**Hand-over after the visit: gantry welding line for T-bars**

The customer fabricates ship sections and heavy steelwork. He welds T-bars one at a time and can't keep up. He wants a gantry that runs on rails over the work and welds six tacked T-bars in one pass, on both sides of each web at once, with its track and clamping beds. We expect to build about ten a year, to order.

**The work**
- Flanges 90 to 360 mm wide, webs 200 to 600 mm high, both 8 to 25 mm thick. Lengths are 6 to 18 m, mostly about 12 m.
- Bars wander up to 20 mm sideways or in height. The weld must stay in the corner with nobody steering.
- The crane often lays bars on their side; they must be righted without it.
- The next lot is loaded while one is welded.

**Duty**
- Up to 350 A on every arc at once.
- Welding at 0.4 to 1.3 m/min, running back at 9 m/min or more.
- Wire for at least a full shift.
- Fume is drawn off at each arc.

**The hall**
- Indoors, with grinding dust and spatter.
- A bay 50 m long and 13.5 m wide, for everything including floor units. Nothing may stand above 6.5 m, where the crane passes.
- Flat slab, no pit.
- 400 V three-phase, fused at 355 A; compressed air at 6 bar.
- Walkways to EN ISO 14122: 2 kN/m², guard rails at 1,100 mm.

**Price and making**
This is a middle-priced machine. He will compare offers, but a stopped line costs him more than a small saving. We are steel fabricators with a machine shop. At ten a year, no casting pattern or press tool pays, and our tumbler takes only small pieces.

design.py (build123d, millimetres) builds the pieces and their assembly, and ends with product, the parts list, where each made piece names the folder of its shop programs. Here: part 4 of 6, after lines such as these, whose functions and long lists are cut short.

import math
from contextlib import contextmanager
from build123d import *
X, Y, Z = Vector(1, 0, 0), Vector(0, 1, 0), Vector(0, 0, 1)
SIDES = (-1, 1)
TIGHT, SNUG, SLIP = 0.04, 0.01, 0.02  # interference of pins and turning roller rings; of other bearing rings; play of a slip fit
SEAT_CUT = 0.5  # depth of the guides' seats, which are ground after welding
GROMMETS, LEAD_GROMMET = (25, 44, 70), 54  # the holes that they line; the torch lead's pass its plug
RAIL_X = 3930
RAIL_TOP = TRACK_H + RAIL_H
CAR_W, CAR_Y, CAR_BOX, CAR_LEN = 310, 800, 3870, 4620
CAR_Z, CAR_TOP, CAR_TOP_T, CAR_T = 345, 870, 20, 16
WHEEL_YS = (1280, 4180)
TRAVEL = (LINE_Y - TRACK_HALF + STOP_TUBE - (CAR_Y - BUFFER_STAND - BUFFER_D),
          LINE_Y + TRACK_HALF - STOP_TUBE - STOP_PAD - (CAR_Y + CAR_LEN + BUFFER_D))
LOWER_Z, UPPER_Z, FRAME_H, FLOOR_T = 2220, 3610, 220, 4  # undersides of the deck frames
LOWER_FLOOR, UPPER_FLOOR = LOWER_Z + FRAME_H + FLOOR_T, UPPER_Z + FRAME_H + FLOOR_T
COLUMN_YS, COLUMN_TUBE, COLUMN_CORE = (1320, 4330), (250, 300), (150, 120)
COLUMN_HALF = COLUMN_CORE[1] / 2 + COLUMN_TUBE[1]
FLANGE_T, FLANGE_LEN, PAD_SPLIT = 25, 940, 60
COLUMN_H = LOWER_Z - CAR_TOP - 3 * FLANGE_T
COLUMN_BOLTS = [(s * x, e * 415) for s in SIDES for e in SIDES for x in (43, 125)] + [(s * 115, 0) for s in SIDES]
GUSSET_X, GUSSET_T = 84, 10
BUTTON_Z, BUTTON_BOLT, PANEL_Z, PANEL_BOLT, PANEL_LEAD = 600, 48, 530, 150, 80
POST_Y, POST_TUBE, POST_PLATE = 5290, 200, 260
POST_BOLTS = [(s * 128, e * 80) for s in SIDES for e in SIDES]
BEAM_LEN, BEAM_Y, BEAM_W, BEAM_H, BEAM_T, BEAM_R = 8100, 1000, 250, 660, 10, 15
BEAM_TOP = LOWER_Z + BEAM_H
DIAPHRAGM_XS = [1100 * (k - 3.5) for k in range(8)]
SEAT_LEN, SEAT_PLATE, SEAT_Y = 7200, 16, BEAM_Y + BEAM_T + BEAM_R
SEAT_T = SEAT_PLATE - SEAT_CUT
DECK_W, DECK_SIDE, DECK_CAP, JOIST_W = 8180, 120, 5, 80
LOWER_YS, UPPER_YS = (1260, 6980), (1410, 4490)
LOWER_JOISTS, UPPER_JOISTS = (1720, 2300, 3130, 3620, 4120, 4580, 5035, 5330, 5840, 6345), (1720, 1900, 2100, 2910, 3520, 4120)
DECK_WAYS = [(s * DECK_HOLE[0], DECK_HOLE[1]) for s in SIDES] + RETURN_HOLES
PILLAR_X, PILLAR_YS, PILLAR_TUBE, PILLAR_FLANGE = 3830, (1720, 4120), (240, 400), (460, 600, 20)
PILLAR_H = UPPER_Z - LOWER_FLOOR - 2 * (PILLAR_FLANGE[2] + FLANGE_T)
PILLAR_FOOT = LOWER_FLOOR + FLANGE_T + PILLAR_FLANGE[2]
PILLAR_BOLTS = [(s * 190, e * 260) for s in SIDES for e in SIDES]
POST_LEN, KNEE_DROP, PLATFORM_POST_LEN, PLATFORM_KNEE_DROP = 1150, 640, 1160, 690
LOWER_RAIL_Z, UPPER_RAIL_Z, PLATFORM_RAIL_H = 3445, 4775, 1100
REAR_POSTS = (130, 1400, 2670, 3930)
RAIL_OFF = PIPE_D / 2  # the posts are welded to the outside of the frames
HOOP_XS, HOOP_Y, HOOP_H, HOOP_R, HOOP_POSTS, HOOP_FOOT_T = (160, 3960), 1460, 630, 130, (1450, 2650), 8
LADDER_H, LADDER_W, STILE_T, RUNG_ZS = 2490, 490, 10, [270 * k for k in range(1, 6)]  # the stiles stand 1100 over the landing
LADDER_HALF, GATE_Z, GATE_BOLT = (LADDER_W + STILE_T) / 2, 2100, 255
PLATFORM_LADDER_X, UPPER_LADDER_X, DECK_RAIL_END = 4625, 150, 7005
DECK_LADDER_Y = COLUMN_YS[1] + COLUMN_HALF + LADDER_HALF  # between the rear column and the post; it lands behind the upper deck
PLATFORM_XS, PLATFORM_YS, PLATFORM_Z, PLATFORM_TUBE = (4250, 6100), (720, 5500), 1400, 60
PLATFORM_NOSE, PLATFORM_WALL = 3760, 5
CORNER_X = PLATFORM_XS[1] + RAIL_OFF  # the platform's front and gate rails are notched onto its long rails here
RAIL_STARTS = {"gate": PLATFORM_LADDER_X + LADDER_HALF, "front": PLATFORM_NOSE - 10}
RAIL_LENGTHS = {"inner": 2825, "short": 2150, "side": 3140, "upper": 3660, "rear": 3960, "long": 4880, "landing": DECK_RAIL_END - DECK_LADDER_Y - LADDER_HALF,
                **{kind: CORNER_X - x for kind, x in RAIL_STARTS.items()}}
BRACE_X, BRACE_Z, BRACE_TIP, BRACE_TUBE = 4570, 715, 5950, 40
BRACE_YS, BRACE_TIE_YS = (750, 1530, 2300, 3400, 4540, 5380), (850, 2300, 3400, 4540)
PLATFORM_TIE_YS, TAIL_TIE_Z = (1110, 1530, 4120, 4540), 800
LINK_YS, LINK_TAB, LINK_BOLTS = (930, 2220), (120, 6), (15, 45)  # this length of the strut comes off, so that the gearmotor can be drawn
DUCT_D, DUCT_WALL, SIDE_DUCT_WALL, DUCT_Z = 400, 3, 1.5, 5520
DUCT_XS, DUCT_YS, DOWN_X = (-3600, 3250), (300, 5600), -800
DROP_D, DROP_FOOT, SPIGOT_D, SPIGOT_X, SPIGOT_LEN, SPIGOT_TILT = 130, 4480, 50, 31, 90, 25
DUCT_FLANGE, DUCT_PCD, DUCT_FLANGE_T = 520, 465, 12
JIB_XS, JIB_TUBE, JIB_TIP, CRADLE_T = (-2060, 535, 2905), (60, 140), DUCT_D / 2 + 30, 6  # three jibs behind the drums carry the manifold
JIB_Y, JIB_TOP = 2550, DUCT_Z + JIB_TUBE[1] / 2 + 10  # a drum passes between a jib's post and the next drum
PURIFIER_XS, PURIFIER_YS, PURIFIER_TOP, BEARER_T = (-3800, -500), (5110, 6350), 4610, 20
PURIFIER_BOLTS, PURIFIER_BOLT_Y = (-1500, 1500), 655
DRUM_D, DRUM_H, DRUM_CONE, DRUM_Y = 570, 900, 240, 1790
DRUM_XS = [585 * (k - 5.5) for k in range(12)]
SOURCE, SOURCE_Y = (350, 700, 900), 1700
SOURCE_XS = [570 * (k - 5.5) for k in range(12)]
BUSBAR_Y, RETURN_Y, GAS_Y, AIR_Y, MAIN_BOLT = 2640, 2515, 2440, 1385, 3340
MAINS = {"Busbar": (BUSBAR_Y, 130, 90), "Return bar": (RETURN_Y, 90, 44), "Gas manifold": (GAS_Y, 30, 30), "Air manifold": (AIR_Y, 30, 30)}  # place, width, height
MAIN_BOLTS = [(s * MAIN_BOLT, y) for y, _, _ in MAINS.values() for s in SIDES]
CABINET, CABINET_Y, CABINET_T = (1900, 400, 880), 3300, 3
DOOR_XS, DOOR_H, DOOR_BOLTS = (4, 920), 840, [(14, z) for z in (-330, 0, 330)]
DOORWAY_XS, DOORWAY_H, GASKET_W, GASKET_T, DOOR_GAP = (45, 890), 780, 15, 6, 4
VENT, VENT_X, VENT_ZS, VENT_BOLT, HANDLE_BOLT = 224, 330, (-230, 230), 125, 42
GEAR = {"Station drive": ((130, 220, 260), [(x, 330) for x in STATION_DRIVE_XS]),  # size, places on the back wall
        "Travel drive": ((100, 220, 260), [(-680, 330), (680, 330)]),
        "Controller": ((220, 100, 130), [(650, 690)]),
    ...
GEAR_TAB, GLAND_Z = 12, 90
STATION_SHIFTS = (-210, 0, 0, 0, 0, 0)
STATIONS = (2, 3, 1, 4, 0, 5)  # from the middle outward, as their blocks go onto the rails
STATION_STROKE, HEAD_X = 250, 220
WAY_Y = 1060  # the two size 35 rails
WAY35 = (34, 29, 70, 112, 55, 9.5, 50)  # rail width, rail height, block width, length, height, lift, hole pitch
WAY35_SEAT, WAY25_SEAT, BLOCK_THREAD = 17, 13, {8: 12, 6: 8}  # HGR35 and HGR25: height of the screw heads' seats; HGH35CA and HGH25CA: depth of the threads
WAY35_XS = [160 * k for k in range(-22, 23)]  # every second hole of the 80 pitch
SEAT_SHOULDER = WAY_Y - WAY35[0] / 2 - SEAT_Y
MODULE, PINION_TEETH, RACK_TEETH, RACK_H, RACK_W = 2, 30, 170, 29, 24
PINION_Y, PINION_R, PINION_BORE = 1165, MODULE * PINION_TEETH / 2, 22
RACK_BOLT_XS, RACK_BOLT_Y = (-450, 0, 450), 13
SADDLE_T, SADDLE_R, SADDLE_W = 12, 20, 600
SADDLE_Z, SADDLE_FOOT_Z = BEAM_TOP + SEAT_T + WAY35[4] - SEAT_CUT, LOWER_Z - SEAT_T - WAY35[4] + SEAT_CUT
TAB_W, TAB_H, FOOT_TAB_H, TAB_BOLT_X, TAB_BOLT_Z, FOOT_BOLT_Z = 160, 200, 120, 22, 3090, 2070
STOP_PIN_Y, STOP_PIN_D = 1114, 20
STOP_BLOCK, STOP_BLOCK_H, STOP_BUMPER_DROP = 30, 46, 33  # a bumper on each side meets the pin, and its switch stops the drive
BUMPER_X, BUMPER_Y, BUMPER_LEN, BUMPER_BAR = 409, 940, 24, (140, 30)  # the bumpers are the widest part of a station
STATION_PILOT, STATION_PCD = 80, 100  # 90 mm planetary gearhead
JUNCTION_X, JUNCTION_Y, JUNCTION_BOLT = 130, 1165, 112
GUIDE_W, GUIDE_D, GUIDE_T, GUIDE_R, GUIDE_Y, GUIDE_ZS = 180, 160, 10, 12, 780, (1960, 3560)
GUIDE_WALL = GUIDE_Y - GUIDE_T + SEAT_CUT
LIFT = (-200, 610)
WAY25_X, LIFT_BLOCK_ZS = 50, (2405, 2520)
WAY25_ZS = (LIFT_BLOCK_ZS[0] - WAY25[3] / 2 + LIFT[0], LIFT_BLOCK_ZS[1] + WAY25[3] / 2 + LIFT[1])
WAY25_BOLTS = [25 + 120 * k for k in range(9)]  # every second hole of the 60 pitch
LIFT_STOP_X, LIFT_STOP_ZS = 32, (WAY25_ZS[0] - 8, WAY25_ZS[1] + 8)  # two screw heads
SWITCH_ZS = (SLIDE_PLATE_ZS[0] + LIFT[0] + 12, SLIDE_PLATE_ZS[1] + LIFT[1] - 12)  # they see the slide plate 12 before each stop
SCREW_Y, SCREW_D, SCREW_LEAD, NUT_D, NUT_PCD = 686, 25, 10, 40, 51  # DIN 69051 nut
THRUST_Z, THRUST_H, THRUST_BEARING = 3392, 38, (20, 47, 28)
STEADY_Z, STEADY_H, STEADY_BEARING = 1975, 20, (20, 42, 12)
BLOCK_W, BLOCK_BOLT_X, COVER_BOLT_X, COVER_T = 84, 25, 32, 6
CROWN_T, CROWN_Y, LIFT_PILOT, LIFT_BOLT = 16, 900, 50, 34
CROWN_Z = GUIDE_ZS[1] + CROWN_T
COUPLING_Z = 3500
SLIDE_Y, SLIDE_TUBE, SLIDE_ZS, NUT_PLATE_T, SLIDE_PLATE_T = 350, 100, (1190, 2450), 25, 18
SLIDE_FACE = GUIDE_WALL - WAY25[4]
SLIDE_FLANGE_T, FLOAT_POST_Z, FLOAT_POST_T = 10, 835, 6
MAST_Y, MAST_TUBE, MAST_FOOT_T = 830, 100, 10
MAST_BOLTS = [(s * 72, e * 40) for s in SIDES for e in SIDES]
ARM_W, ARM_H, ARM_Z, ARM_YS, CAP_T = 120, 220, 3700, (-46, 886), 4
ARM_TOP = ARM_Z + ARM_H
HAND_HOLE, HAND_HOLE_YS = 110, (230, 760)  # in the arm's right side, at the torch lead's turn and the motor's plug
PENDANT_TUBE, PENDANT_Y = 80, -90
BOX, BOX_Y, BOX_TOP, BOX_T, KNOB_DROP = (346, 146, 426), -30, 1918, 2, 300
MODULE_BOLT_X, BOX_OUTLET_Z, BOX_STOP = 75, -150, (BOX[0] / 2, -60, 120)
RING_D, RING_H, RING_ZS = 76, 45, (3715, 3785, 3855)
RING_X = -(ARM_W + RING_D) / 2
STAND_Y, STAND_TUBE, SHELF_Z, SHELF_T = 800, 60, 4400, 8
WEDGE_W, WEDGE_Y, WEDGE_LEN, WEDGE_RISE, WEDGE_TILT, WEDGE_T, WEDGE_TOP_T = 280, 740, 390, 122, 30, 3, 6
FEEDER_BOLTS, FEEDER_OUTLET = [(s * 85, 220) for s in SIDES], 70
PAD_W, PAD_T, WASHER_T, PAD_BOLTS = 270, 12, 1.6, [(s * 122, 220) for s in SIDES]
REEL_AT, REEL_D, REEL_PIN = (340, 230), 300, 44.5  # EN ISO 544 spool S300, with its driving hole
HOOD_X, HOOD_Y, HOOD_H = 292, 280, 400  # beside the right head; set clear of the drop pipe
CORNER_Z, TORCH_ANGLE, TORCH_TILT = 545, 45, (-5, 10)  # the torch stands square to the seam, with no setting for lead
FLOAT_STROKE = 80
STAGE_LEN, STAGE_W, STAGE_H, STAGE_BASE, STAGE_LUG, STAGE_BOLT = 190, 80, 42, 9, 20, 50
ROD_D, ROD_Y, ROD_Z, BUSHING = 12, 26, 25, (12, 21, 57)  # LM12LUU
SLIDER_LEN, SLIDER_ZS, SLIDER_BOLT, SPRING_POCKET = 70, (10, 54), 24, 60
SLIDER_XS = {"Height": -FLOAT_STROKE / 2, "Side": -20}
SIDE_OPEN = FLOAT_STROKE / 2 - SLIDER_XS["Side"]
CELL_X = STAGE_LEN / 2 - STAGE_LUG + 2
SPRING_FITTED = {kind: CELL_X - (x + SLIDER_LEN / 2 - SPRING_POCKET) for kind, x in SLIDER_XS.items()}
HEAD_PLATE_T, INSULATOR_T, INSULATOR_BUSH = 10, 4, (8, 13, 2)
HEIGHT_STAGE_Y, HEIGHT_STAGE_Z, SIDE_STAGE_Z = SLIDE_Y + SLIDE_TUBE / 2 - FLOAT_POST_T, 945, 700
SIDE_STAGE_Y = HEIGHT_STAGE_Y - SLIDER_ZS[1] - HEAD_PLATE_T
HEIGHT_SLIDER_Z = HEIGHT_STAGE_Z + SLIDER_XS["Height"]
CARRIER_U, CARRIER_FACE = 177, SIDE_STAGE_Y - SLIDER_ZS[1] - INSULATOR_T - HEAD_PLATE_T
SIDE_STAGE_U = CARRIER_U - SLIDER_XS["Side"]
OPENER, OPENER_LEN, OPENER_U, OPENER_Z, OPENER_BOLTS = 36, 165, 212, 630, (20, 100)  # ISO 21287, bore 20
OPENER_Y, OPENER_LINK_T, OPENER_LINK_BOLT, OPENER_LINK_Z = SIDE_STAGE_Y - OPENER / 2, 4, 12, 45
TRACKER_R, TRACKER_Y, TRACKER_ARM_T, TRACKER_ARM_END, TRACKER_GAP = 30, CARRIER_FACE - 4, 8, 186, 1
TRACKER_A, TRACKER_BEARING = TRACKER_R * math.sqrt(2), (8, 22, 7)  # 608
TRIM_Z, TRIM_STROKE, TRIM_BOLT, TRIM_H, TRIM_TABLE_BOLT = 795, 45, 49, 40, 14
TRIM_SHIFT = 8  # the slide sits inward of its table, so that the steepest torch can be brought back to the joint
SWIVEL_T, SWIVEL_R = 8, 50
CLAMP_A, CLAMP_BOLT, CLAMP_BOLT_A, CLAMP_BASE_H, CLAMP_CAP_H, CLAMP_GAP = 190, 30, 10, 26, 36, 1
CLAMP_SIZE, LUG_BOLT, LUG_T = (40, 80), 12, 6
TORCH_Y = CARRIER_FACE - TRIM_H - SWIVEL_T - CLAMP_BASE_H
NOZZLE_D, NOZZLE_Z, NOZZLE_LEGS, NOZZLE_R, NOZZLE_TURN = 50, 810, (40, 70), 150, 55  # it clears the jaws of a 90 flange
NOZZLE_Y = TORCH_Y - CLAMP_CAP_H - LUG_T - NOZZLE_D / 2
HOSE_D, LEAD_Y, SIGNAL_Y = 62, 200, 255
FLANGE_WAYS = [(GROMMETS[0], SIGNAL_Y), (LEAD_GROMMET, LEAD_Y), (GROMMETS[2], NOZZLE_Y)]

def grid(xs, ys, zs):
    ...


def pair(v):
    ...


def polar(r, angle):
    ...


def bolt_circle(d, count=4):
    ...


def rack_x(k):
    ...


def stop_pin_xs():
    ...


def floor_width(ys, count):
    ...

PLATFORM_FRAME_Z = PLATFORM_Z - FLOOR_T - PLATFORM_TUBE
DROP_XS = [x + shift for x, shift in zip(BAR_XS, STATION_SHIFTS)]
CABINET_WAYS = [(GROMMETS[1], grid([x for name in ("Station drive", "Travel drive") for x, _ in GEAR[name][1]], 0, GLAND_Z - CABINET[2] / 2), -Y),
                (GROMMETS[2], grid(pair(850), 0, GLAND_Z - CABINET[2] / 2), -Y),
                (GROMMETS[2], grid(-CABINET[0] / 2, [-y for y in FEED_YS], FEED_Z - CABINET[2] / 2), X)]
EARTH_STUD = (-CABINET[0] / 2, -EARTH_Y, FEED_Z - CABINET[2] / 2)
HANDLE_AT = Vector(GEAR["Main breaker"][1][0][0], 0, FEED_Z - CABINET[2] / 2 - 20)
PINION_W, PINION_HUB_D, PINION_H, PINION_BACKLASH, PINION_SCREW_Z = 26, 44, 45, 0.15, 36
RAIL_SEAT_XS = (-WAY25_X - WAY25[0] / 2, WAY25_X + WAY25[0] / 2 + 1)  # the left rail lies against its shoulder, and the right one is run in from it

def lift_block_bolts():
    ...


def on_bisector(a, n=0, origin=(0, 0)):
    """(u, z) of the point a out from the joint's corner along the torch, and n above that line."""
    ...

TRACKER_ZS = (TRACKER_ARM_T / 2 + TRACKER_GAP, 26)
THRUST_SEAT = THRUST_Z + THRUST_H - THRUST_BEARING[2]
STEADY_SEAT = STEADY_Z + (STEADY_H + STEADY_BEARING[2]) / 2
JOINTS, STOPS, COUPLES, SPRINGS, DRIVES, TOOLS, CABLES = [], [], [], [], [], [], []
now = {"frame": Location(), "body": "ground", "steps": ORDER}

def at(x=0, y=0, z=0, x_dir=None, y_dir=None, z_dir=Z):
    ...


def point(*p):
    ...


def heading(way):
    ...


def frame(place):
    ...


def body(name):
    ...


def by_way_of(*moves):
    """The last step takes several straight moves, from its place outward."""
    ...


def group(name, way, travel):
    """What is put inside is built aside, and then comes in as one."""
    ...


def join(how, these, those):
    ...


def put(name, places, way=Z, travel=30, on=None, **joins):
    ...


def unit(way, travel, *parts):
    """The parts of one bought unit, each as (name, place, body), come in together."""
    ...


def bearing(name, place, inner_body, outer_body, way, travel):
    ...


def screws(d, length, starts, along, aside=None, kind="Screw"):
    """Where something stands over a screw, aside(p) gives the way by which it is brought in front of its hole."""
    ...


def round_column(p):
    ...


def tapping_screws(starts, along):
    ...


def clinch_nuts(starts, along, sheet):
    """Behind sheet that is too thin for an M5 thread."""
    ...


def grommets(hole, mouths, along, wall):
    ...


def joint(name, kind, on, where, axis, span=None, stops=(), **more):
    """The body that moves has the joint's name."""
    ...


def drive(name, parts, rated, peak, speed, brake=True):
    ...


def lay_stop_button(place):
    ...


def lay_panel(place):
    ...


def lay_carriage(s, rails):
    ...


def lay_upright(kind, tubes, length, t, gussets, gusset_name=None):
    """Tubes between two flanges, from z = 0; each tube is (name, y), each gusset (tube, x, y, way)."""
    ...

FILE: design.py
def lay_columns():
    """Of one side; gives the tubes of the two columns."""
    tubes, y = [], (COLUMN_CORE[1] + COLUMN_TUBE[1]) / 2
    gussets = [[(1 + s, x, s * COLUMN_HALF, s * Y) for s in SIDES for x in xs] for xs in ((-GUSSET_X, 0, GUSSET_X), pair(GUSSET_X))]
    for column in COLUMN_YS:
        with frame(at(0, column, CAR_TOP)):
            tubes += lay_upright("Column", [("Column tube", -y), ("Column core", 0), ("Column tube", y)], COLUMN_H, FLANGE_T, gussets, "Column gusset")[::2]
            screws(20, 45, [(u, v, FLANGE_T) for u, v in COLUMN_BOLTS], -Z, round_column)
    with frame(at(0, POST_Y, CAR_TOP)):
        lay_upright("Post", [("Post tube", 0)], COLUMN_H, FLANGE_T, [[], []])
        screws(20, 45, [(u, v, FLANGE_T) for u, v in POST_BOLTS], -Z, round_column)
    return tubes


def lay_beam():
    """Gives the pins that end the stations' strokes, and the racks."""
    y, z = BEAM_Y + BEAM_W / 2, LOWER_Z + BEAM_H / 2
    with group("beam", Z, 30):
        lower = put("Beam angle", at(0, y, z))
        lower += put("Beam angle", at(0, y, z, x_dir=-X), Y, weld=lower)
        webs = put("Beam diaphragm", [at(x, y, z) for x in DIAPHRAGM_XS], Z, BEAM_H / 2, weld=lower)
        upper = put("Beam angle", at(0, y, z, x_dir=-X, z_dir=-Z), -Y, BEAM_W / 2, weld=lower[:1] + webs)
        upper += put("Beam angle", at(0, y, z, x_dir=X, z_dir=-Z), Y, BEAM_W / 2, weld=lower[1:] + upper)
        for s in SIDES:
            put("Beam end", at(s * (BEAM_LEN + BEAM_T) / 2, y, z), s * X, weld=lower + upper)
            foot = put("Beam foot", at(s * RAIL_X, COLUMN_YS[0], LOWER_Z - FLANGE_T), -Z, weld=lower)
            put("Beam gusset", [at(s * RAIL_X + x, BEAM_Y, LOWER_Z, y_dir=-Y) for x in pair(GUSSET_X)], -Y, weld=lower[:1] + foot)
        seat = put("Top seat", at(0, SEAT_Y, BEAM_TOP), weld=upper)
        under = put("Bottom seat", at(0, SEAT_Y, LOWER_Z, y_dir=Y, z_dir=-Z), -Z, weld=lower[:1])
        for up, face, strip in ((Z, BEAM_TOP + SEAT_T, seat), (-Z, LOWER_Z - SEAT_T, under)):
            for x in pair(SEAT_LEN / 4):
                put("Beam shoulder", at(x, SEAT_Y + SEAT_SHOULDER, face + up.Z * SEAT_CUT, y_dir=Y, z_dir=up), up, weld=strip)
            put("Beam rail", at(0, WAY_Y, face, z_dir=up), up)
            screws(8, 30, grid(WAY35_XS, WAY_Y, face + up.Z * WAY35_SEAT), -up)
        racks = [put("Rack", at(rack_x(k), PINION_Y + PINION_R, BEAM_TOP + SEAT_T))[0] for k in range(6)]
        screws(6, 35, grid([rack_x(k) + x for k in range(6) for x in RACK_BOLT_XS], PINION_Y + PINION_R + RACK_BOLT_Y, BEAM_TOP + SEAT_T + RACK_H - 8), -Z)
        pins = put("Stop pin", [at(x, STOP_PIN_Y, BEAM_TOP) for x in stop_pin_xs()], press=seat)
    return pins, racks


def lay_deck(side, ys, z, joist_ys, floors, pads):
    """Pads are (name, x, y, thickness, y of their joist); gives the sides, the joists and the floor plates."""
    x, pitch = (DECK_W - DECK_SIDE) / 2, floor_width(ys, len(floors))
    with group("deck", Z, 30):
        sides = put(side, [at(s * x, sum(ys) / 2, z + FRAME_H / 2) for s in SIDES])
        for s, tube in zip(SIDES, sides):
            for e, y in zip(SIDES, ys):
                put("Deck cap", at(s * x, y - e * DECK_CAP / 2, z + FRAME_H / 2), e * Y, weld=[tube])
        joists = put("Deck joist", [at(0, y, z) for y in (ys[0] + DECK_CAP, *joist_ys)] + [at(0, ys[1] - DECK_CAP, z, y_dir=-Y)], Z, FRAME_H + 10, weld=sides)
        under = lambda y0, y1: [j for j, y in zip(joists, (ys[0], *joist_ys, ys[1] - JOIST_W)) if y0 - JOIST_W + 30 < y < y1 - 30]
        edges = [ys[0] + DECK_CAP + k * pitch for k in range(len(floors))]
        plates = []
        for name, y in zip(floors, edges):
            plates += put(name, at(0, y, z + FRAME_H), weld=sides + under(y, y + pitch) + plates[-1:])
        for name, u, y, t, joist_y in pads:
            for s, tube in zip(SIDES, sides):
                put(name, at(s * u, y, z - t), -Z, weld=[tube] + under(joist_y, joist_y + JOIST_W))
    return sides, joists, plates


def lay_handrail(kind, start, way, z, posts, onto, outward, post="Deck post", length=POST_LEN, drop=KNEE_DROP, free_ends=SIDES, lowered=0):
    """From start along way; posts are given by their coordinate that way. Gives the top rail and the knee rail."""
    with frame(at(*start, z, y_dir=way)):
        with group("handrail", Z, 1200):
            ys = [p - Vector(start).dot(way) for p in posts]
            made = put(post, [at(0, y) for y in ys])
            knee = put(f"{kind.capitalize()} knee rail", at(z=-drop), Y, RAIL_LENGTHS[kind], weld=made)
            top = put(f"{kind.capitalize()} top rail", at(), weld=made)
    now["steps"][-1].update({"from": heading(outward), "travel": 15})
    if lowered:  # from above, between the deck and the platform's inner rail
        by_way_of(outward * 50, Z * lowered)
    join("weld", made, onto)
    with frame(at(*start, z, y_dir=way)):
        for y, tube in zip(ys, made):
            put("Pipe plug", at(0, y, -length, z_dir=-Z), -Z, 11, press=[tube])
        plug_rails(kind, top + knee, drop, free_ends)
    return top + knee


def plug_rails(kind, rails, drop, ends):
    for s in ends:
        y = RAIL_LENGTHS[kind] * (s > 0)
        put("Pipe plug", at(0, y, z_dir=s * Y), s * Y, 11, press=rails[:1])
        put("Knee rail plug", at(0, y, -drop, z_dir=s * Y), s * Y, 11, press=rails[1:])


def lay_ladder(place, onto, rails):
    """The guard rails beside the landing end on the stiles. Gives the stiles."""
    inside = STILE_T - LADDER_HALF
    with frame(place):
        with group("ladder", Y, 50):
            stiles = put("Ladder stile", [at(x) for x in pair(LADDER_W / 2)], weld=onto)
            put("Ladder rung", [at(0, 30, z) for z in RUNG_ZS], X, LADDER_W + 20, weld=stiles)
        for stile, beside in zip(stiles, rails):
            join("weld", [stile], beside)
        put("Safety gate", at(inside, 30, GATE_Z), Y, 70)
        screws(8, 16, grid(inside + 6, 30, [GATE_Z + z for z in pair(GATE_BOLT)]), -X)
    return stiles


def lay_platform(columns, carriage_side, deck_side):
    (x0, x1), (y0, y1), half = PLATFORM_XS, PLATFORM_YS, PLATFORM_TUBE / 2
    z, low = PLATFORM_FRAME_Z + half, BRACE_Z - BRACE_TUBE / 2
    with group("platform", -Y, 15):
        front = put("Platform front", at(PLATFORM_NOSE, y0 + half, z))
        stringers = put("Platform stringer", [at(x, y0 + 2 * half, z) for x in (x0 + half, x1 - half)], weld=front)
        joists = put("Platform joist", [at(x0 + 2 * half, y, z) for y in (*BRACE_YS[1:], y1 - half)], Z, 70, weld=stringers)
        for y, tube in zip(PLATFORM_TIE_YS, columns):
            put("Platform tie", at(RAIL_X + COLUMN_TUBE[0] / 2, y, z), -X, weld=stringers[:1] + tube)
        posts = []
        for y, joist in zip(BRACE_YS, front + joists):
            posts += put("Brace post", at(BRACE_X, y, BRACE_Z), -Z, weld=[joist])
            put("Brace", at(BRACE_X + half, y, BRACE_Z + BRACE_TUBE / 2), -Z, weld=[joist, posts[-1]])
        struts = put("Strut stub", at(BRACE_X, y0, low), -Z, weld=posts[:1]) + put("Brace strut", at(BRACE_X, LINK_YS[1], low), -Z, weld=posts[2:])
        for y in BRACE_TIE_YS:
            put("Brace tie", at(RAIL_X + CAR_W / 2, y, low), -X, weld=[struts[y > LINK_YS[1]]] + carriage_side)
        put("Tail tie", at(RAIL_X + CAR_W / 2, BRACE_YS[-1], TAIL_TIE_Z), -X, weld=posts[-1:] + carriage_side)
        put("Platform floor", at(x0, y0, PLATFORM_Z - FLOOR_T), weld=front + stringers + joists)
    now["steps"][-1].update({"from": heading(X), "travel": 100})
    with group("strut link", -Z, 50):
        link = put("Strut link", at(BRACE_X, LINK_YS[0] + 2, low))
        put("Link tab", [at(BRACE_X, y, BRACE_Z - BRACE_TUBE, y_dir=s * Y) for s, y in zip(SIDES, LINK_YS)], -Z, weld=link)
    screws(5, 12, [(BRACE_X, y + s * v, BRACE_Z - BRACE_TUBE - LINK_TAB[1]) for s, y in zip(SIDES, LINK_YS) for v in LINK_BOLTS], Z)
    style = {"z": PLATFORM_Z + PLATFORM_RAIL_H, "post": "Platform post", "length": PLATFORM_POST_LEN, "drop": PLATFORM_KNEE_DROP}
    outer = lay_handrail("long", (CORNER_X, y0 - 50), Y, posts=(800, 1700, 2630, 3530, 4550, 5460), onto=stringers[1:], outward=X, free_ends=[], **style)
    for kind, y, feet, onto, way in (("front", y0 - RAIL_OFF, (3780, 4940), front, -Y), ("gate", y1 + RAIL_OFF, (4930, 6000), joists[-1:], Y)):
        across = lay_handrail(kind, (RAIL_STARTS[kind], y), X, posts=feet, onto=onto, outward=way, free_ends=[-1], **style)
        for a, b in zip(across, outer):
            join("weld", [a], [b])
    with frame(at(CORNER_X, y0 - 50, style["z"])):
        plug_rails("long", outer, PLATFORM_KNEE_DROP, SIDES)
    lay_handrail("inner", (x0 - RAIL_OFF, 1760), Y, posts=(1790, 2510, 3230, 3850, 4470), onto=stringers[:1], outward=-X, **style)
    stiles = lay_ladder(at(PLATFORM_LADDER_X, y1, PLATFORM_Z - RUNG_ZS[-1]), joists[-1:], ([], across))
    put("Stile tie", at(DECK_W / 2, y1 + 30, LOWER_Z + FRAME_H / 2), Y, 60, weld=deck_side + stiles[:1])


def lay_cabinet(floor):
    w, depth, h = CABINET
    t, face = CABINET_T, -depth - 2 * CABINET_T - DOOR_GAP
    with frame(at(0, CABINET_Y, LOWER_FLOOR + h / 2, y_dir=-Y)):
        with group("cabinet", Z, 30):
            case = put("Cabinet", at(), weld=floor)
            put("Cabinet corner", [at(s * (w / 2 - t), -depth / 2 - t, e * (h / 2 - t), x_dir=-s * X, z_dir=-e * Z) for s in SIDES for e in SIDES], -Y, depth, weld=case)
            with group("cabinet front", -Y, 30):
                front = put("Cabinet front", at(0, -depth), weld=case)
                clinch_nuts([(s * x, -depth, z) for s in SIDES for x, z in DOOR_BOLTS], Y, front)
        for name, (size, places) in GEAR.items():
            for x, z in places:
                tabs = [z - h / 2 + v for v in pair(size[2] / 2 + GEAR_TAB)]
                clinch_nuts(grid(x, 0, tabs), Y, case)
                put(name, at(x, -t, z - h / 2), -Y, depth + 10)
                behind = DOORWAY_XS[0] + size[0] / 2 - abs(x)
                if behind > 0:  # round the post between the doorways
                    by_way_of(-Y * (depth - size[1] - 20), X * math.copysign(behind + 5, x), -Y * (size[1] + 30))
                screws(5, 10, grid(x, -t - 3, tabs), Y)
        screws(10, 25, [EARTH_STUD], X)
        put("Nut M10", at(*(Vector(EARTH_STUD) + X * t), z_dir=X), X)
        for way in CABINET_WAYS:
            grommets(*way, case)
        for s, name, vent, z in zip(SIDES, ("Fan door", "Outlet door"), ("Filter fan", "Outlet filter"), VENT_ZS):
            fixings = [(s * VENT_X + u, z) for u in pair(VENT_BOLT)] + [(HANDLE_AT.X + u, HANDLE_AT.Z) for u in pair(HANDLE_BOLT) if s < 0]
            with group("door", -Y, 30):
                leaf = put(name, at(0, face + t))
                clinch_nuts([(x, face + t, v) for x, v in fixings], Y, leaf)
            put("Door hinge", [at(s * DOOR_XS[1], -depth - t, v, y_dir=Y, z_dir=s * Z) for v in pair(DOOR_H / 3)], -Y, weld=front + leaf)
            gasket = put("Door gasket", at(s * sum(DOORWAY_XS) / 2, -depth - t), glue=front)
            now["steps"][-1] = {"put": gasket, "in_place": "poured"}  # with the door swung open
            screws(5, 14, [(s * x, face, v) for x, v in DOOR_BOLTS], Y)
            put(vent, at(s * VENT_X, face, z), -Y, 120)
            if s < 0:
                put("Breaker handle", at(*(HANDLE_AT + Y * face)), -Y, 240)
            screws(5, 10, [(x, face - 3, v) for x, v in fixings], Y)


def lay_jibs(joists):
    """Gives each jib with the duct that it carries and the place on that duct's axis."""
    jibs = []
    for x in JIB_XS:
        sill = put("Jib sill", at(x, UPPER_JOISTS[0], UPPER_Z - JIB_TUBE[1] / 2), -Z, weld=joists[1:-1])
        if x > 0:  # from behind, past the ladder
            by_way_of(-Z * 2, X * LADDER_HALF, Y * (UPPER_YS[1] - UPPER_JOISTS[0] + 200))
        post = put("Jib post", at(x, JIB_Y, UPPER_Z), Z, FRAME_H + 20, weld=sill)
        put("Jib cap", at(x, JIB_Y, JIB_TOP), weld=post)
        reaches = [("Front jib", "Left duct" if x < 0 else "Right duct", at(x, DUCT_YS[0], DUCT_Z))]
        if x == JIB_XS[0]:
            reaches.append(("Side jib", "Side duct", at(DUCT_XS[0], JIB_Y, DUCT_Z, y_dir=X)))
        jibs += [(put(name, place * at(0, JIB_TIP), weld=post), duct_, place) for name, duct_, place in reaches]
    return jibs


def lay_ducts(joists):
    x, (front, rear), z = DUCT_XS[0], DUCT_YS, DUCT_Z
    c, s = polar(1, SPIGOT_TILT)
    jibs = lay_jibs(joists)
    with group("manifold", Z, 30):
        last = put("Duct flange", at(DOWN_X, rear, PURIFIER_TOP))
        lengths = {}
        for name, place, way in (("Down duct", at(DOWN_X, rear, PURIFIER_TOP + DUCT_FLANGE_T, x_dir=Z, z_dir=-X), Z), ("Rear duct", at(x, rear, z), -X),
                                 ("Side duct", at(x, front, z, x_dir=Y), -Y), ("Left duct", at(x, front, z), X), ("Right duct", at(0, front, z), X), ("Duct cap", at(DUCT_XS[1], front, z), X)):
            last = lengths[name] = put(name, place, way, weld=last)
        for u in DROP_XS:
            pipe = put("Drop pipe", at(u, front, DROP_FOOT), -Z, weld=lengths["Left duct" if u < 0 else "Right duct"])
            cap = put("Drop cap", at(u, front, DROP_FOOT), -Z, weld=pipe)
            put("Hose spigot", [at(u + e * SPIGOT_X, front, DROP_FOOT - 3, x_dir=Vector(e * c, 0, s), z_dir=Vector(-e * s, 0, c)) for e in SIDES], -Z, weld=cap)
    screws(16, 35, [(DOWN_X + u, rear + v, PURIFIER_TOP + DUCT_FLANGE_T) for u, v in bolt_circle(DUCT_PCD, 8)], -Z)
    for jib, name, place in jibs:
        with frame(place):
            for e in SIDES:
                put("Duct cradle", at(e * (JIB_TUBE[0] + CRADLE_T) / 2), weld=jib + lengths[name])
                by_way_of(e * X * 10, Y * DUCT_D / 2, Z * (DUCT_D + 20))


def lay_gantry(tracks):
    motors = []
    for s, (rails, _, _) in zip(SIDES, tracks):
        with frame(at(s * RAIL_X)):
            motor, buffer, tail_buffer = lay_carriage(s, rails)
            motors.append(motor)
            columns = lay_columns()
            for y in COLUMN_YS:
                lay_stop_button(at(0, y + COLUMN_HALF, CAR_TOP + FLANGE_T + BUTTON_Z))
    raised = {f"lift {n + 1}{hand}": LIFT[1] for n in STATIONS for hand in "LR"}
    JOINTS.insert(0, {"name": "gantry", "type": "slide", "on": "ground", "moves": "gantry", "at": [0, WHEEL_YS[0], RAIL_TOP], "axis": [0, 1, 0], "range": list(TRAVEL), "after": raised,
                      "lifts_off": True})  # only its weight keeps it on the rails
    STOPS.extend({"joint": "gantry", "at": end, "between": a + b} for end, a, b in zip(TRAVEL, (buffer, tail_buffer), tracks[1][1:]))
    drive("gantry", motors[0], 12000, 30000, 167)  # both 1.5 kW motors, 4.8 N m at 300:1 on 400 wheels; the left one is named
    pins, racks = lay_beam()
    pads = [(name, RAIL_X, y, FLANGE_T, LOWER_JOISTS[k]) for name, y, k in zip(("Front deck pad", "Rear deck pad", "Post pad"), (*COLUMN_YS, POST_Y), (0, 4, 7))]
    lower_sides, lower_joists, floors = lay_deck("Lower deck side", LOWER_YS, LOWER_Z, LOWER_JOISTS, ["Lower front floor", "Lower floor", "Lower floor"], pads)
    for s in SIDES:
        for y, bolts in zip((*COLUMN_YS, POST_Y), (COLUMN_BOLTS, COLUMN_BOLTS, POST_BOLTS)):
            with frame(at(s * RAIL_X, y)):
                screws(20, 45, [(u, v, LOWER_Z - 2 * FLANGE_T) for u, v in bolts], Z, round_column)
    lay_platform(columns, [f"Carriage outer side-{len(SIDES)}"], lower_sides[1:])

    t, middle = PILLAR_FLANGE[2], (sum(PURIFIER_XS) / 2, sum(PURIFIER_YS) / 2)
    pillars = [(s * PILLAR_X, y) for s in SIDES for y in PILLAR_YS]
    for x, y in pillars:
        put("Pillar pad", at(x, y, LOWER_FLOOR), weld=[floors[y > BUSBAR_Y]])
    put("Purifier bearer", [at(middle[0], middle[1] + v, LOWER_FLOOR) for v in pair(PURIFIER_BOLT_Y)], weld=floors[2:])
    lay_cabinet(floors[1:2])
    grommets(GROMMETS[2], [(x, y, LOWER_FLOOR) for x, y in DECK_WAYS], -Z, floors[:1])
    clinch_nuts([(x, y, LOWER_FLOOR - FLOOR_T) for x, y in MAIN_BOLTS], -Z, floors[:1])
    for name, (y, _, _) in MAINS.items():
        put(name, at(0, y, LOWER_FLOOR))
    screws(5, 14, [(x, y, LOWER_FLOOR + 6) for x, y in MAIN_BOLTS], -Z)
    put("Power source", [at(x, SOURCE_Y, LOWER_FLOOR) for x in SOURCE_XS], rests=floors[:1])
    put("Purifier", at(*middle, LOWER_FLOOR + BEARER_T))
    screws(16, 35, [(middle[0] + u, middle[1] + v, LOWER_FLOOR + BEARER_T + 16) for u in PURIFIER_BOLTS for v in pair(PURIFIER_BOLT_Y)], -Z)
    gussets = [(0, x, s * PILLAR_TUBE[1] / 2, s * Y) for s in SIDES for x in pair(GUSSET_X)] + [(0, s * PILLAR_TUBE[0] / 2, 0, s * X) for s in SIDES]
    for x, y in pillars:
        with frame(at(x, y, LOWER_FLOOR + FLANGE_T)):
            lay_upright("Pillar", [("Pillar tube", 0)], PILLAR_H, t, [gussets, gussets], "Pillar gusset")
            screws(16, 40, [(u, v, t) for u, v in PILLAR_BOLTS], -Z, lambda p: X * p[0] / 2)
    upper_sides, upper_joists, roof = lay_deck("Upper deck side", UPPER_YS, UPPER_Z, UPPER_JOISTS, ["Upper front floor", "Upper floor"], [("Pillar pad", PILLAR_X, y, FLANGE_T, y) for y in PILLAR_YS])
    for x, y in pillars:
        with frame(at(x, y)):
            screws(16, 40, [(u, v, UPPER_Z - FLANGE_T - t) for u, v in PILLAR_BOLTS], Z, lambda p: X * p[0] / 2)
    lay_panel(at(PILLAR_X + PILLAR_TUBE[0] / 2, PILLAR_YS[0], PILLAR_FOOT + PANEL_Z, z_dir=X))  # at eye level from the side platform
    for s in SIDES:
        lay_stop_button(at(s * PILLAR_X, PILLAR_YS[1] + PILLAR_TUBE[1] / 2, PILLAR_FOOT + BUTTON_Z))

    x = DECK_W / 2 + RAIL_OFF
    for s, lower, upper in zip(SIDES, lower_sides, upper_sides):
        lay_handrail("side", (s * x, 1395), Y, UPPER_RAIL_Z, (1440, 2450, 3400, 4040, 4460), [upper], s * X)
        kind, posts = ("side", (3910, 5010, 5965, 6940)) if s < 0 else ("landing", (5235, 6090, 6940))
        behind = lay_handrail(kind, (s * x, DECK_RAIL_END - RAIL_LENGTHS[kind]), Y, LOWER_RAIL_Z, posts, [lower], s * X, free_ends=SIDES[s > 0:])
        lay_handrail("rear", (s * 2080 - RAIL_LENGTHS["rear"] / 2, LOWER_YS[1] - DECK_CAP + RAIL_OFF), X, LOWER_RAIL_Z, [s * v for v in REAR_POSTS], lower_joists[-1:], Y)
        with frame(at(0, HOOP_Y, UPPER_FLOOR, x_dir=s * X)):
            feet = put("Hoop foot", [at(v) for v in HOOP_POSTS + HOOP_XS], weld=roof[:1])
            posts = [put("Hoop post", at(v, 0, HOOP_FOOT_T + HOOP_H, y_dir=X), weld=[foot])[0] for v, foot in zip(HOOP_POSTS, feet)]
            put("Hoop", at(HOOP_XS[0], 0, HOOP_FOOT_T), weld=feet[-2:] + posts)
    lay_handrail("short", (-x, 1655), Y, LOWER_RAIL_Z, (1675, 2730, 3785), lower_sides[:1], -X)
    ahead = lay_handrail("inner", (x, DECK_LADDER_Y - LADDER_HALF - RAIL_LENGTHS["inner"]), Y, LOWER_RAIL_Z, (1900, 2600, 3300, 3970, 4645), lower_sides[1:], X, free_ends=[-1], lowered=UPPER_RAIL_Z - LOWER_Z)
    lay_ladder(at(DECK_W / 2, DECK_LADDER_Y, LOWER_FLOOR - RUNG_ZS[-1], y_dir=X), lower_sides[1:], (behind, ahead))
    edge = UPPER_YS[1] - DECK_CAP
    left = lay_handrail("rear", (UPPER_LADDER_X - LADDER_HALF - RAIL_LENGTHS["rear"], edge + RAIL_OFF), X, UPPER_RAIL_Z, [-v for v in REAR_POSTS], upper_joists[-1:], Y, free_ends=[-1])
    right = lay_handrail("upper", (UPPER_LADDER_X + LADDER_HALF, edge + RAIL_OFF), X, UPPER_RAIL_Z, (450, 1600, 2750, 3930), upper_joists[-1:], Y, free_ends=[1])
    lay_ladder(at(UPPER_LADDER_X, edge, LOWER_FLOOR), upper_joists[-1:], (left, right))
    put("Wire drum", [at(x, DRUM_Y, UPPER_FLOOR) for x in DRUM_XS], rests=roof[:1])
    return pins, racks, upper_joists

# ---- Stations: each head is laid out about its own middle, x = 0

def lay_lift(station, name):
    rotor, z0 = name.replace("lift", "screw"), GUIDE_ZS[0]
    with group("lift", -Y, 40):
        guide = put("Guide body", at(0, GUIDE_Y, z0))
        crown = put("Guide crown", at(0, SCREW_Y, GUIDE_ZS[1]), weld=guide)
        grommets(GROMMETS[2], [(0, MAST_Y, GUIDE_ZS[1])], Z, crown)
        put("Lift shoulder", at(RAIL_SEAT_XS[0], GUIDE_Y - GUIDE_T, sum(WAY25_ZS) / 2, y_dir=X, z_dir=-Y), -Y, GUIDE_D, weld=guide)
        upright = lambda x, z: at(x, GUIDE_WALL, z, x_dir=Z, z_dir=-Y)
        put("Lift rail", [upright(x, WAY25_ZS[0]) for x in pair(WAY25_X)], -Y, GUIDE_D)
        screws(6, 20, grid(pair(WAY25_X), GUIDE_WALL - WAY25_SEAT, [WAY25_ZS[0] + z for z in WAY25_BOLTS]), Y)
        blocks = [put("Lift block", [upright(x, z) for x in pair(WAY25_X)], -Z, z - z0 + 60, on=name) for z in LIFT_BLOCK_ZS[::-1]]
        stops = screws(10, 16, grid(LIFT_STOP_X, GUIDE_WALL, LIFT_STOP_ZS), Y)
        axis = lambda z: at(0, SCREW_Y, z)
        with group("slide and screw", -Y, GUIDE_D):
            with body(name):
                plate = put("Nut plate", axis(SLIDE_ZS[1]))
                back = put("Slide plate", at(0, SLIDE_FACE, SLIDE_ZS[1]), Y, weld=plate)
                tube = put("Slide tube", at(0, SLIDE_Y, SLIDE_ZS[0]), -Z, weld=plate)
                put("Slide cheek", [at(x, SLIDE_Y, SLIDE_ZS[1]) for x in pair(SLIDE_TUBE / 2 + 3)], -Z, weld=plate + back + tube)
                flange = put("Slide flange", at(0, SLIDE_Y, SLIDE_ZS[0] - SLIDE_FLANGE_T), -Z, weld=tube)
                put("Float post", at(0, SLIDE_Y + SLIDE_TUBE / 2, FLOAT_POST_Z), -Z, weld=flange)
                for hole, y in FLANGE_WAYS:
                    grommets(hole, [(0, y, SLIDE_ZS[0])], -Z, flange)
                spindle, nut = unit(-Z, COUPLING_Z + 30 - SLIDE_ZS[1], ("Ball screw", axis(THRUST_SEAT), rotor), ("Ball nut", axis(SLIDE_ZS[1]), name))
                screws(6, 25, [(u, SCREW_Y + v, SLIDE_ZS[1] - 12) for u, v in bolt_circle(NUT_PCD)], Z)
            housing = put("Thrust block", axis(THRUST_Z), Z, 140)
            inner, outer = bearing("Thrust bearing", axis(THRUST_SEAT), rotor, station, Z, 130)
            join("press", inner, spindle)
            join("press", outer, housing)
            put("Thrust cover", axis(THRUST_Z + THRUST_H), Z, 100)
            screws(6, 16, grid(pair(COVER_BOLT_X), SCREW_Y, THRUST_Z + THRUST_H + COVER_T), -Z)
            put("Lock nut", axis(THRUST_Z + THRUST_H), Z, 100, on=rotor)
            coupling = put("Coupling", axis(COUPLING_Z), on=rotor, clamp=spindle)
            inner, outer = bearing("Steady bearing", axis(STEADY_SEAT - STEADY_BEARING[2]), rotor, station, -Z, 30)
            join("press", inner, spindle)
            put("Steady block", axis(STEADY_Z), -Z, press=outer)
        with body(name):
            screws(6, 25, [(x, SLIDE_FACE - SLIDE_PLATE_T, z) for x, z in lift_block_bolts()], Y, lambda p: -Y * (160 if abs(p[0]) < SLIDE_TUBE / 2 and p[2] < SLIDE_ZS[1] else 100))
        screws(8, 25, grid(pair(BLOCK_BOLT_X), GUIDE_Y, (THRUST_Z + THRUST_H / 2, STEADY_Z + STEADY_H / 2)), -Y)
        motor = unit(Z, 60, ("Lift motor", axis(CROWN_Z), station), ("Lift shaft", axis(CROWN_Z), rotor))
        join("clamp", coupling, motor[1])
        screws(6, 20, grid(pair(LIFT_BOLT), [SCREW_Y + v for v in pair(LIFT_BOLT)], CROWN_Z + 10), -Z)
        put("Proximity switch", [at(-GUIDE_W / 2, SLIDE_FACE - SLIDE_PLATE_T / 2, z, z_dir=-X) for z in SWITCH_ZS], -X, 15)
    gives = {name.replace("lift", "side float"): SIDE_OPEN,  # the head is drawn aside before its lift moves
             name.replace("lift", "height float"): FLOAT_STROKE}  # this float doesn't move first: it gives as the wheel lands
    joint(name, "slide", station, (0, SCREW_Y, SLIDE_ZS[1]), Z, LIFT, [(blocks[1][1:], stops[:1]), (blocks[0][1:], stops[1:])], after=gives)
    joint(rotor, "hinge", station, (0, SCREW_Y, THRUST_SEAT), Z)
    COUPLES.append({"follows": rotor, "drive": name, "ratio": -360 / SCREW_LEAD, "between": spindle + nut, "unit": True})
    drive(name, motor, 3400, 10000, 100)  # 400 W, 1.27 N m at 5:1 on a lead of 10
    TOOLS.append({"on": flange[0], "at": point(0, SLIDE_Y, FLOAT_POST_Z), "payload_kg": 15})


def lay_wedge(shelf):
    cheeks = put("Wedge cheek", [at(x) for x in pair((WEDGE_W - WEDGE_T) / 2)], weld=shelf)
    put("Wedge top", at(), weld=cheeks)
    return cheeks


def lay_pendant():
    w, depth, h = BOX
    with group("pendant", Z, 260):
        foot = put("Mast foot", at(0, MAST_Y, CROWN_Z))
        mast = put("Mast", at(0, MAST_Y, CROWN_Z + MAST_FOOT_T), weld=foot)
        arm = put("Arm", at(0, SCREW_Y, ARM_Z + ARM_H / 2), weld=mast)
        put("Arm rear cap", at(0, ARM_YS[1] + CAP_T / 2, ARM_Z + ARM_H / 2), Y, weld=arm)
        cap = put("Arm front cap", at(0, ARM_YS[0] - CAP_T / 2, ARM_Z + ARM_H / 2), -Y, weld=arm)
        tube = put("Pendant tube", at(0, PENDANT_Y, BOX_TOP), -Y, weld=cap)
        put("Pendant cap", at(0, PENDANT_Y, ARM_TOP - CAP_T), weld=tube)
        rings = put("Hose ring", [at(RING_X, 0, z) for z in RING_ZS], -X, weld=arm)
        case = put("Control box", at(0, BOX_Y, BOX_TOP - h / 2), -Z, weld=tube)
        post = put("Stand post", at(0, STAND_Y, ARM_TOP), weld=arm)
        shelf = put("Right shelf" if now["hand"] > 0 else "Left shelf", at(0, STAND_Y, SHELF_Z), weld=post)
        c, s = polar(1, WEDGE_TILT)
        sloping = lambda x, y: at(x, y, SHELF_Z + SHELF_T + WEDGE_RISE, x_dir=X, z_dir=Vector(0, -s, c))
        with frame(sloping(0, WEDGE_Y)):
            lay_wedge(shelf)
        if now["hand"] > 0:
            with frame(sloping(HOOD_X, HOOD_Y)):
                cheeks, halves = lay_wedge(shelf), []
                for e, cheek in zip(SIDES, cheeks):
                    halves += put("Hood half", at(0, WEDGE_LEN / 2, x_dir=e * X), e * X, weld=[cheek] + halves)
    screws(10, 25, [(x, MAST_Y + y, CROWN_Z + MAST_FOOT_T) for x, y in MAST_BOLTS], -Z)
    grommets(LEAD_GROMMET, [(0, STAND_Y, SHELF_Z + SHELF_T)], -Z, shelf)
    grommets(LEAD_GROMMET, [(0, LEAD_Y, ARM_Z)], Z, arm)
    put("Hand hole cap", [at(ARM_W / 2, y, ARM_Z + ARM_H / 2, z_dir=X) for y in HAND_HOLE_YS], X, 10, press=arm)
    grommets(GROMMETS[2], [(RING_X, 0, RING_ZS[0])], Z, rings[:1])
    grommets(GROMMETS[2], [(RING_X, 0, RING_ZS[-1] + RING_H)], -Z, rings[-1:])
    with frame(sloping(0, WEDGE_Y)):
        put("Feeder pad", at())
        put("Washer", [at(x, y, PAD_T) for x, y in PAD_BOLTS])
        screws(6, 20, [(x, y, PAD_T + WASHER_T) for x, y in PAD_BOLTS], -Z)
        unit(Z, 30, ("Wire feeder", at(z=PAD_T), None), ("Wire reel", at(0, REEL_AT[0], PAD_T + REEL_AT[1]), None))
        screws(6, 18, [(x, y, PAD_T + 6) for x, y in FEEDER_BOLTS], -Z)
    with frame(at(0, BOX_Y, BOX_TOP - h / 2)):
        grommets(GROMMETS[1], [(0, PENDANT_Y - BOX_Y, h / 2 - BOX_T)], Z, case)
        grommets(GROMMETS[0], [(0, 0, BOX_OUTLET_Z)], -Y, case)
        put("Remote module", at(0, -BOX_T), -Y, depth)
        tapping_screws(grid(pair(MODULE_BOLT_X), -BOX_T - 3, 0), Y)
        with frame(at(*BOX_STOP, y_dir=-X)):
            put("Pendant stop", at(), -Y, 50)
            put("Knob nut", at(0, BOX_T), Y, 50)
        with group("lid", -Y, 60):
            put("Box lid", at(0, -depth - 4, y_dir=-Y))
            put("Jog knob", at(0, -depth - 4, h / 2 - KNOB_DROP), -Y, 50)
            put("Knob nut", at(0, BOX_T - depth - 4, h / 2 - KNOB_DROP), Y, 50)
        for s in SIDES:
            tapping_screws([(s * (w / 2 + BOX_T), 10 - depth, 0)], -s * X)


def lay_stage(kind, on, name, **more):
    """A sprung float, in its own frame."""
    x, seat = SLIDER_XS[kind], CELL_X - SPRING_FITTED[kind]
    with group("float stage", Z, 110), body(on):
        base = put("Stage frame", at())
        with group("slider", Z, STAGE_H), body(name):
            slider = put("Stage slider", at(x))
            put("Ball bushing", [at(x, y, ROD_Z) for y in pair(ROD_Y)], -X, SLIDER_LEN, glue=slider)  # a slip fit, with retaining compound
        put("Stage rod", [at(0, y, ROD_Z) for y in pair(ROD_Y)], -X, STAGE_LEN + 5)
        put("Set screw", [at((STAGE_LUG - STAGE_LEN) / 2, y, ROD_Z + (ROD_D - SLIP) / 2 + 10) for y in pair(ROD_Y)], Z, 12)
        spring = put(f"{kind} spring", at(seat, 0, ROD_Z, z_dir=X), X, STAGE_LEN / 2 - seat + 5, on=name)
        put("Load cell", at(CELL_X, 0, ROD_Z), X, 70)
    joint(name, "slide", on, (x, 0, ROD_Z), X, [v - x for v in pair(FLOAT_STROKE / 2)], [(slider, base)] * 2, **more)
    SPRINGS.append({"copy": spring[0], "from": [on, point(CELL_X, 0, ROD_Z)], "to": [name, point(seat, 0, ROD_Z)]})


def lay_opener(height, side, s):
    """Air draws the head off the web; vented, the spring tracks; the rod lock holds the head at the seam's end, and whenever air or current fails."""
    x, under = lambda u: s * (u - HEAD_X), SIDE_STAGE_Z - STAGE_W / 2
    nose = at(x(OPENER_U), OPENER_Y, OPENER_Z, x_dir=s * X, z_dir=s * Z)
    with body(side):
        put("Opener link", at(x(CARRIER_U), SIDE_STAGE_Y - sum(SLIDER_ZS) / 2, under, x_dir=s * X), -Z)
        screws(5, 14, grid([x(CARRIER_U) + v for v in pair(OPENER_LINK_BOLT)], SIDE_STAGE_Y - OPENER_LINK_Z, under - OPENER_LINK_T), Z)
        cylinder = unit(-Y, 70, ("Opener cylinder", nose, height), ("Opener rod", nose, side))
        screws(6, 16, [(x(CARRIER_U - SLIDER_LEN / 2), OPENER_Y, OPENER_Z)], s * X)
    with body(height):
        screws(5, 16, grid([x(OPENER_U + u) for u in OPENER_BOLTS], SIDE_STAGE_Y + HEAD_PLATE_T, OPENER_Z), -Y)
    drive(side, cylinder, 140, 140, 200)  # 20/10 cylinder pulling at 6 bar, against the spring's 89 N at most


def lay_head(tag, s):
    lift, height, side, rise, reach, torch = (f"{name} {tag}" for name in ("lift", "height float", "side float", "height trim", "side trim", "torch"))
    c, n = polar(1, TORCH_ANGLE)
    along, across = Vector(s * c, 0, n), Vector(-s * n, 0, c)
    x = lambda u: s * (u - HEAD_X)
    spot = lambda a, off, y: (x(on_bisector(a, off)[0]), y, on_bisector(a, off)[1])
    free = {"after": {side: SIDE_OPEN}}
    with frame(at(0, HEIGHT_STAGE_Y, HEIGHT_STAGE_Z, x_dir=Z, z_dir=-Y)):
        lay_stage("Height", lift, height)
    with body(lift):
        screws(8, 14, grid(0, HEIGHT_STAGE_Y + FLOAT_POST_T, [HEIGHT_STAGE_Z + v for v in pair(STAGE_BOLT)]), -Y)
    with body(height):
        put("Hanger", at(x(SIDE_STAGE_U), SIDE_STAGE_Y + HEAD_PLATE_T / 2, SIDE_STAGE_Z, x_dir=s * X), -Y, 50)
        screws(6, 20, grid(0, SIDE_STAGE_Y, [HEIGHT_SLIDER_Z + v for v in pair(SLIDER_BOLT)]), Y)
        with frame(at(x(SIDE_STAGE_U), SIDE_STAGE_Y, SIDE_STAGE_Z, x_dir=s * X, z_dir=-Y)):
            lay_stage("Side", height, side, after={side[:-1] + "RL"[s > 0]: SIDE_OPEN})
        screws(8, 18, grid([x(SIDE_STAGE_U) + v for v in pair(STAGE_BOLT)], SIDE_STAGE_Y + HEAD_PLATE_T, SIDE_STAGE_Z), -Y)
    lay_opener(height, side, s)
    with body(side):
        put("Head insulator", at(x(CARRIER_U), CARRIER_FACE + HEAD_PLATE_T + INSULATOR_T / 2, SIDE_STAGE_Z), -Y)
        with group("tracker", -Y, 60):
            carrier = put("Carrier", at(x(CARRIER_U), CARRIER_FACE + HEAD_PLATE_T / 2, SIDE_STAGE_Z, x_dir=s * X))
            with frame(at(*spot(TRACKER_A, 0, TRACKER_Y), x_dir=along, z_dir=across)):
                arm = put("Tracker arm", at(), -X, 40, weld=carrier)
                pin = put("Tracker pin", at(z=-12), press=arm)
                for e, half in zip(SIDES, (f"flange wheel {tag}", f"web wheel {tag}")):
                    place = at(z=e * TRACKER_ZS[0], z_dir=e * Z)
                    inner, outer = bearing("Tracker bearing", place, side, half, e * Z, 10)
                    join("press", inner, pin)
                    put("Tracker half", at(z_dir=e * Z), e * Z, 10, on=half, press=outer)
                    joint(half, "hinge", side, (0, 0, e * 8), Z)
        bolts = [x(CARRIER_U) + v for v in pair(SLIDER_BOLT)]
        put("Insulating bush", [at(u, CARRIER_FACE, SIDE_STAGE_Z, z_dir=-Y) for u in bolts], -Y, 12)
        screws(6, 25, grid(bolts, CARRIER_FACE - INSULATOR_BUSH[2], SIDE_STAGE_Z), Y)
        flat = lambda out, way, u=CARRIER_U - TRIM_SHIFT: at(x(u), CARRIER_FACE - out, TRIM_Z, x_dir=way, z_dir=-Y)
        base, saddle, table = unit(-Y, 60, ("Trim base", flat(0, Z), side), ("Trim saddle", flat(20, s * X), rise), ("Trim table", flat(30, s * X, CARRIER_U), reach))
        screws(4, 20, grid(x(CARRIER_U - TRIM_SHIFT), CARRIER_FACE - 11, [TRIM_Z + v for v in pair(TRIM_BOLT)]), Y)
    for name, on, way, fixed, moving, shift in ((rise, side, Z, base, saddle, 0), (reach, rise, s * X, saddle, table, TRIM_SHIFT)):
        joint(name, "slide", on, (x(CARRIER_U), CARRIER_FACE - 20, TRIM_Z), way, [v - shift for v in pair(TRIM_STROKE / 2)], [(moving, fixed)] * 2, holds_by=fixed + moving, **free)
    face = CARRIER_FACE - TRIM_H
    with group("torch holder", -Y, 60), body(torch):
        swivel = put("Swivel", at(x(CARRIER_U), face - SWIVEL_T / 2, TRIM_Z, x_dir=s * X), on=reach)
        middle = at(*spot(CLAMP_A, 0, TORCH_Y), x_dir=along, z_dir=-Y)
        jaws = put("Clamp base", middle, -Y)
        _, lock = screws(6, 25, [spot(CLAMP_A + CLAMP_BOLT_A, off, face) for off in (CLAMP_BOLT, -CLAMP_BOLT)], -Y)
        with group("torch", -Y, 40):
            sleeve = put("Torch sleeve", middle, clamp=jaws)
            put("Torch", at(*spot(0, 0, TORCH_Y), x_dir=along, z_dir=-Y), along, CLAMP_A + 30, clamp=sleeve)
        put("Clamp cap", middle, -Y, clamp=sleeve)
        screws(6, 45, [spot(CLAMP_A - CLAMP_BOLT_A, off, TORCH_Y - CLAMP_CAP_H + 7) for off in pair(CLAMP_BOLT)], Y)
        with group("nozzle", -Y, 30):
            lug = put("Nozzle lug", at(*spot(CLAMP_A, 0, TORCH_Y - CLAMP_CAP_H - LUG_T / 2), x_dir=along, z_dir=along.cross(across)))
            put("Fume nozzle", at(0, NOZZLE_Y, NOZZLE_Z, x_dir=s * X), -Y, weld=lug)
        screws(5, 16, [spot(CLAMP_A + a, 0, TORCH_Y - CLAMP_CAP_H - LUG_T) for a in pair(LUG_BOLT)], Y)
    with body(reach):
        screws(5, 16, grid(x(CARRIER_U), face - SWIVEL_T, [TRIM_Z + v for v in pair(TRIM_TABLE_BOLT)]), Y)
    joint(torch, "hinge", reach, spot(CLAMP_A + CLAMP_BOLT_A, CLAMP_BOLT, face), -s * Y, TORCH_TILT, [([lock], swivel)] * 2, holds_by=[lock] + swivel, **free)


def lay_station(n, pins, racks):
    name, pinion_body, x = f"station {n + 1}", f"pinion {n + 1}", DROP_XS[n]
    bolts = [(u + du, WAY_Y + dv) for u in pair(HEAD_X) for du in pair(WAY35[6] / 2) for dv in pair(WAY35[6] / 2)]
    with frame(at(x)), body(name):
        inward = 1 if x > 0 else -1
        for u in (-inward * HEAD_X, inward * HEAD_X):
            places = [at(u, WAY_Y, BEAM_TOP + SEAT_T), at(u, WAY_Y, LOWER_Z - SEAT_T, z_dir=-Z)]
            put("Beam block", places, inward * X, SEAT_LEN / 2 - abs(x + u) + WAY35[3] / 2 + 5)
        with group("saddle", Z, 70):
            saddle = put("Saddle", at(0, GUIDE_Y, SADDLE_Z))
            top = SADDLE_Z + SADDLE_T
            put("Saddle gusset", [at(u, GUIDE_Y + SADDLE_T, top) for u in pair(HEAD_X)], weld=saddle)
            put("Stop block", at(0, STOP_PIN_Y, SADDLE_Z), -Z, weld=saddle)
            for s in SIDES:
                with frame(at(s * (BUMPER_X - BUMPER_LEN), BUMPER_Y, top + BUMPER_BAR[1] / 2, x_dir=s * X)):
                    put("Bumper bar", at(), weld=saddle)
                    put("Bumper", at(z_dir=X), X)
            stops = [put("Bumper", at(s * STOP_BLOCK / 2, STOP_PIN_Y, SADDLE_Z - STOP_BUMPER_DROP, z_dir=s * X), s * X) for s in SIDES]
            meshed = Vector(*polar(1, 90 + math.degrees(x / PINION_R)))
            motor = unit(Z, 70, ("Station motor", at(-HEAD_X, PINION_Y, top, y_dir=X), name), ("Station shaft", at(-HEAD_X, PINION_Y, top, x_dir=meshed), pinion_body))
            screws(6, 20, [(u - HEAD_X, PINION_Y + v, top + 10) for u, v in bolt_circle(STATION_PCD)], -Z)
            with frame(at(-HEAD_X, PINION_Y, top - 64, x_dir=meshed)), body(pinion_body):
                pinion = put("Pinion", at(), -Z, 50)
                put("Set screw", at(PINION_BORE / 2 + 12.5, 0, PINION_SCREW_Z, z_dir=X), X, 12)
            put("Junction box", at(JUNCTION_X, JUNCTION_Y, top))
            screws(6, 16, grid([JUNCTION_X + u for u in pair(JUNCTION_BOLT)], JUNCTION_Y, top + 5), -Z)
        screws(8, 20, [(u, v, top) for u, v in bolts], -Z)
        with group("saddle foot", -Z, 30):
            foot = put("Saddle foot", at(0, GUIDE_Y, SADDLE_FOOT_Z, y_dir=Y, z_dir=-Z))
            put("Foot gusset", [at(u, GUIDE_Y + SADDLE_T, SADDLE_FOOT_Z - SADDLE_T, y_dir=Y, z_dir=-Z) for u in pair(HEAD_X)], -Z, weld=foot)
        screws(8, 20, [(u, v, SADDLE_FOOT_Z - SADDLE_T) for u, v in bolts], Z)
        span = [v - STATION_SHIFTS[n] for v in pair(STATION_STROKE)]  # the controller keeps neighbours apart; failing that, their bumpers meet first and cut both drives
        joint(name, "slide", "gantry", (0, WAY_Y, SADDLE_Z), X, span, [(stops[k], [pins[2 * n + k]]) for k in (0, 1)])
        joint(pinion_body, "hinge", name, (-HEAD_X, PINION_Y, SADDLE_Z), Z)
        rack = min(range(6), key=lambda k: abs(rack_x(k) - x + HEAD_X))
        COUPLES.append({"follows": pinion_body, "drive": name, "ratio": math.degrees(1 / PINION_R), "between": pinion + [racks[rack]]})
        drive(name, motor, 1900, 5500, 180)  # 400 W, 1.27 N m at 50:1 on a pinion of 60
        for s, hand in zip(SIDES, "LR"):
            now["hand"] = s
            with frame(at(s * HEAD_X)):
                lay_lift(name, f"lift {n + 1}{hand}")
                screws(10, 25, grid(pair(TAB_BOLT_X), GUIDE_Y + SADDLE_T, (TAB_BOLT_Z, FOOT_BOLT_Z)), -Y, lambda p: Z * math.copysign(70, p[2] - BEAM_TOP))
                lay_head(f"{n + 1}{hand}", s)
                lay_pendant()


# ======================================================================== Cables and hoses

RUBBER, ORANGE, SIGNAL, BLUE_HOSE, EARTH = "black rubber", "#c86414 plastic", "#55585c plastic", "#1d3550 plastic", "#7fae2a plastic"


def cable(d, finish, *run):
    """A name sets the body that carries the points after it; a vector after a point is the cable's way there."""
    stops = []
    for item in run:
        if isinstance(item, str):
            carrier = item
        elif isinstance(item, Vector):
            stops[-1][2] = item
        else:
            stops.append([carrier, Vector(item), None])
    chords = [(b[1] - a[1]).normalized() for a, b in zip(stops, stops[1:])]
    ways = [way or before + after for (_, _, way), before, after in zip(stops, chords[:1] + chords, chords + chords[-1:])]
    CABLES.append({"d": d, "finish": finish, "through": [[carrier, point(*p), heading(way)] for (carrier, p, _), way in zip(stops, ways)]})


def gear_at(name, k=0, dx=0, side=-1):
    """The terminals under (side -1) or on top of a unit in the cabinet, which is turned round."""
    (_, _, h), places = GEAR[name]
    return dx - places[k][0], CABINET_Y + 70, LOWER_FLOOR + places[k][1] + side * h / 2


def from_drive(name, k):
    x, y, z = gear_at(name, k)
    return (x, y + 50, z), -Z, (x, CABINET_Y, LOWER_FLOOR + GLAND_Z), -Y
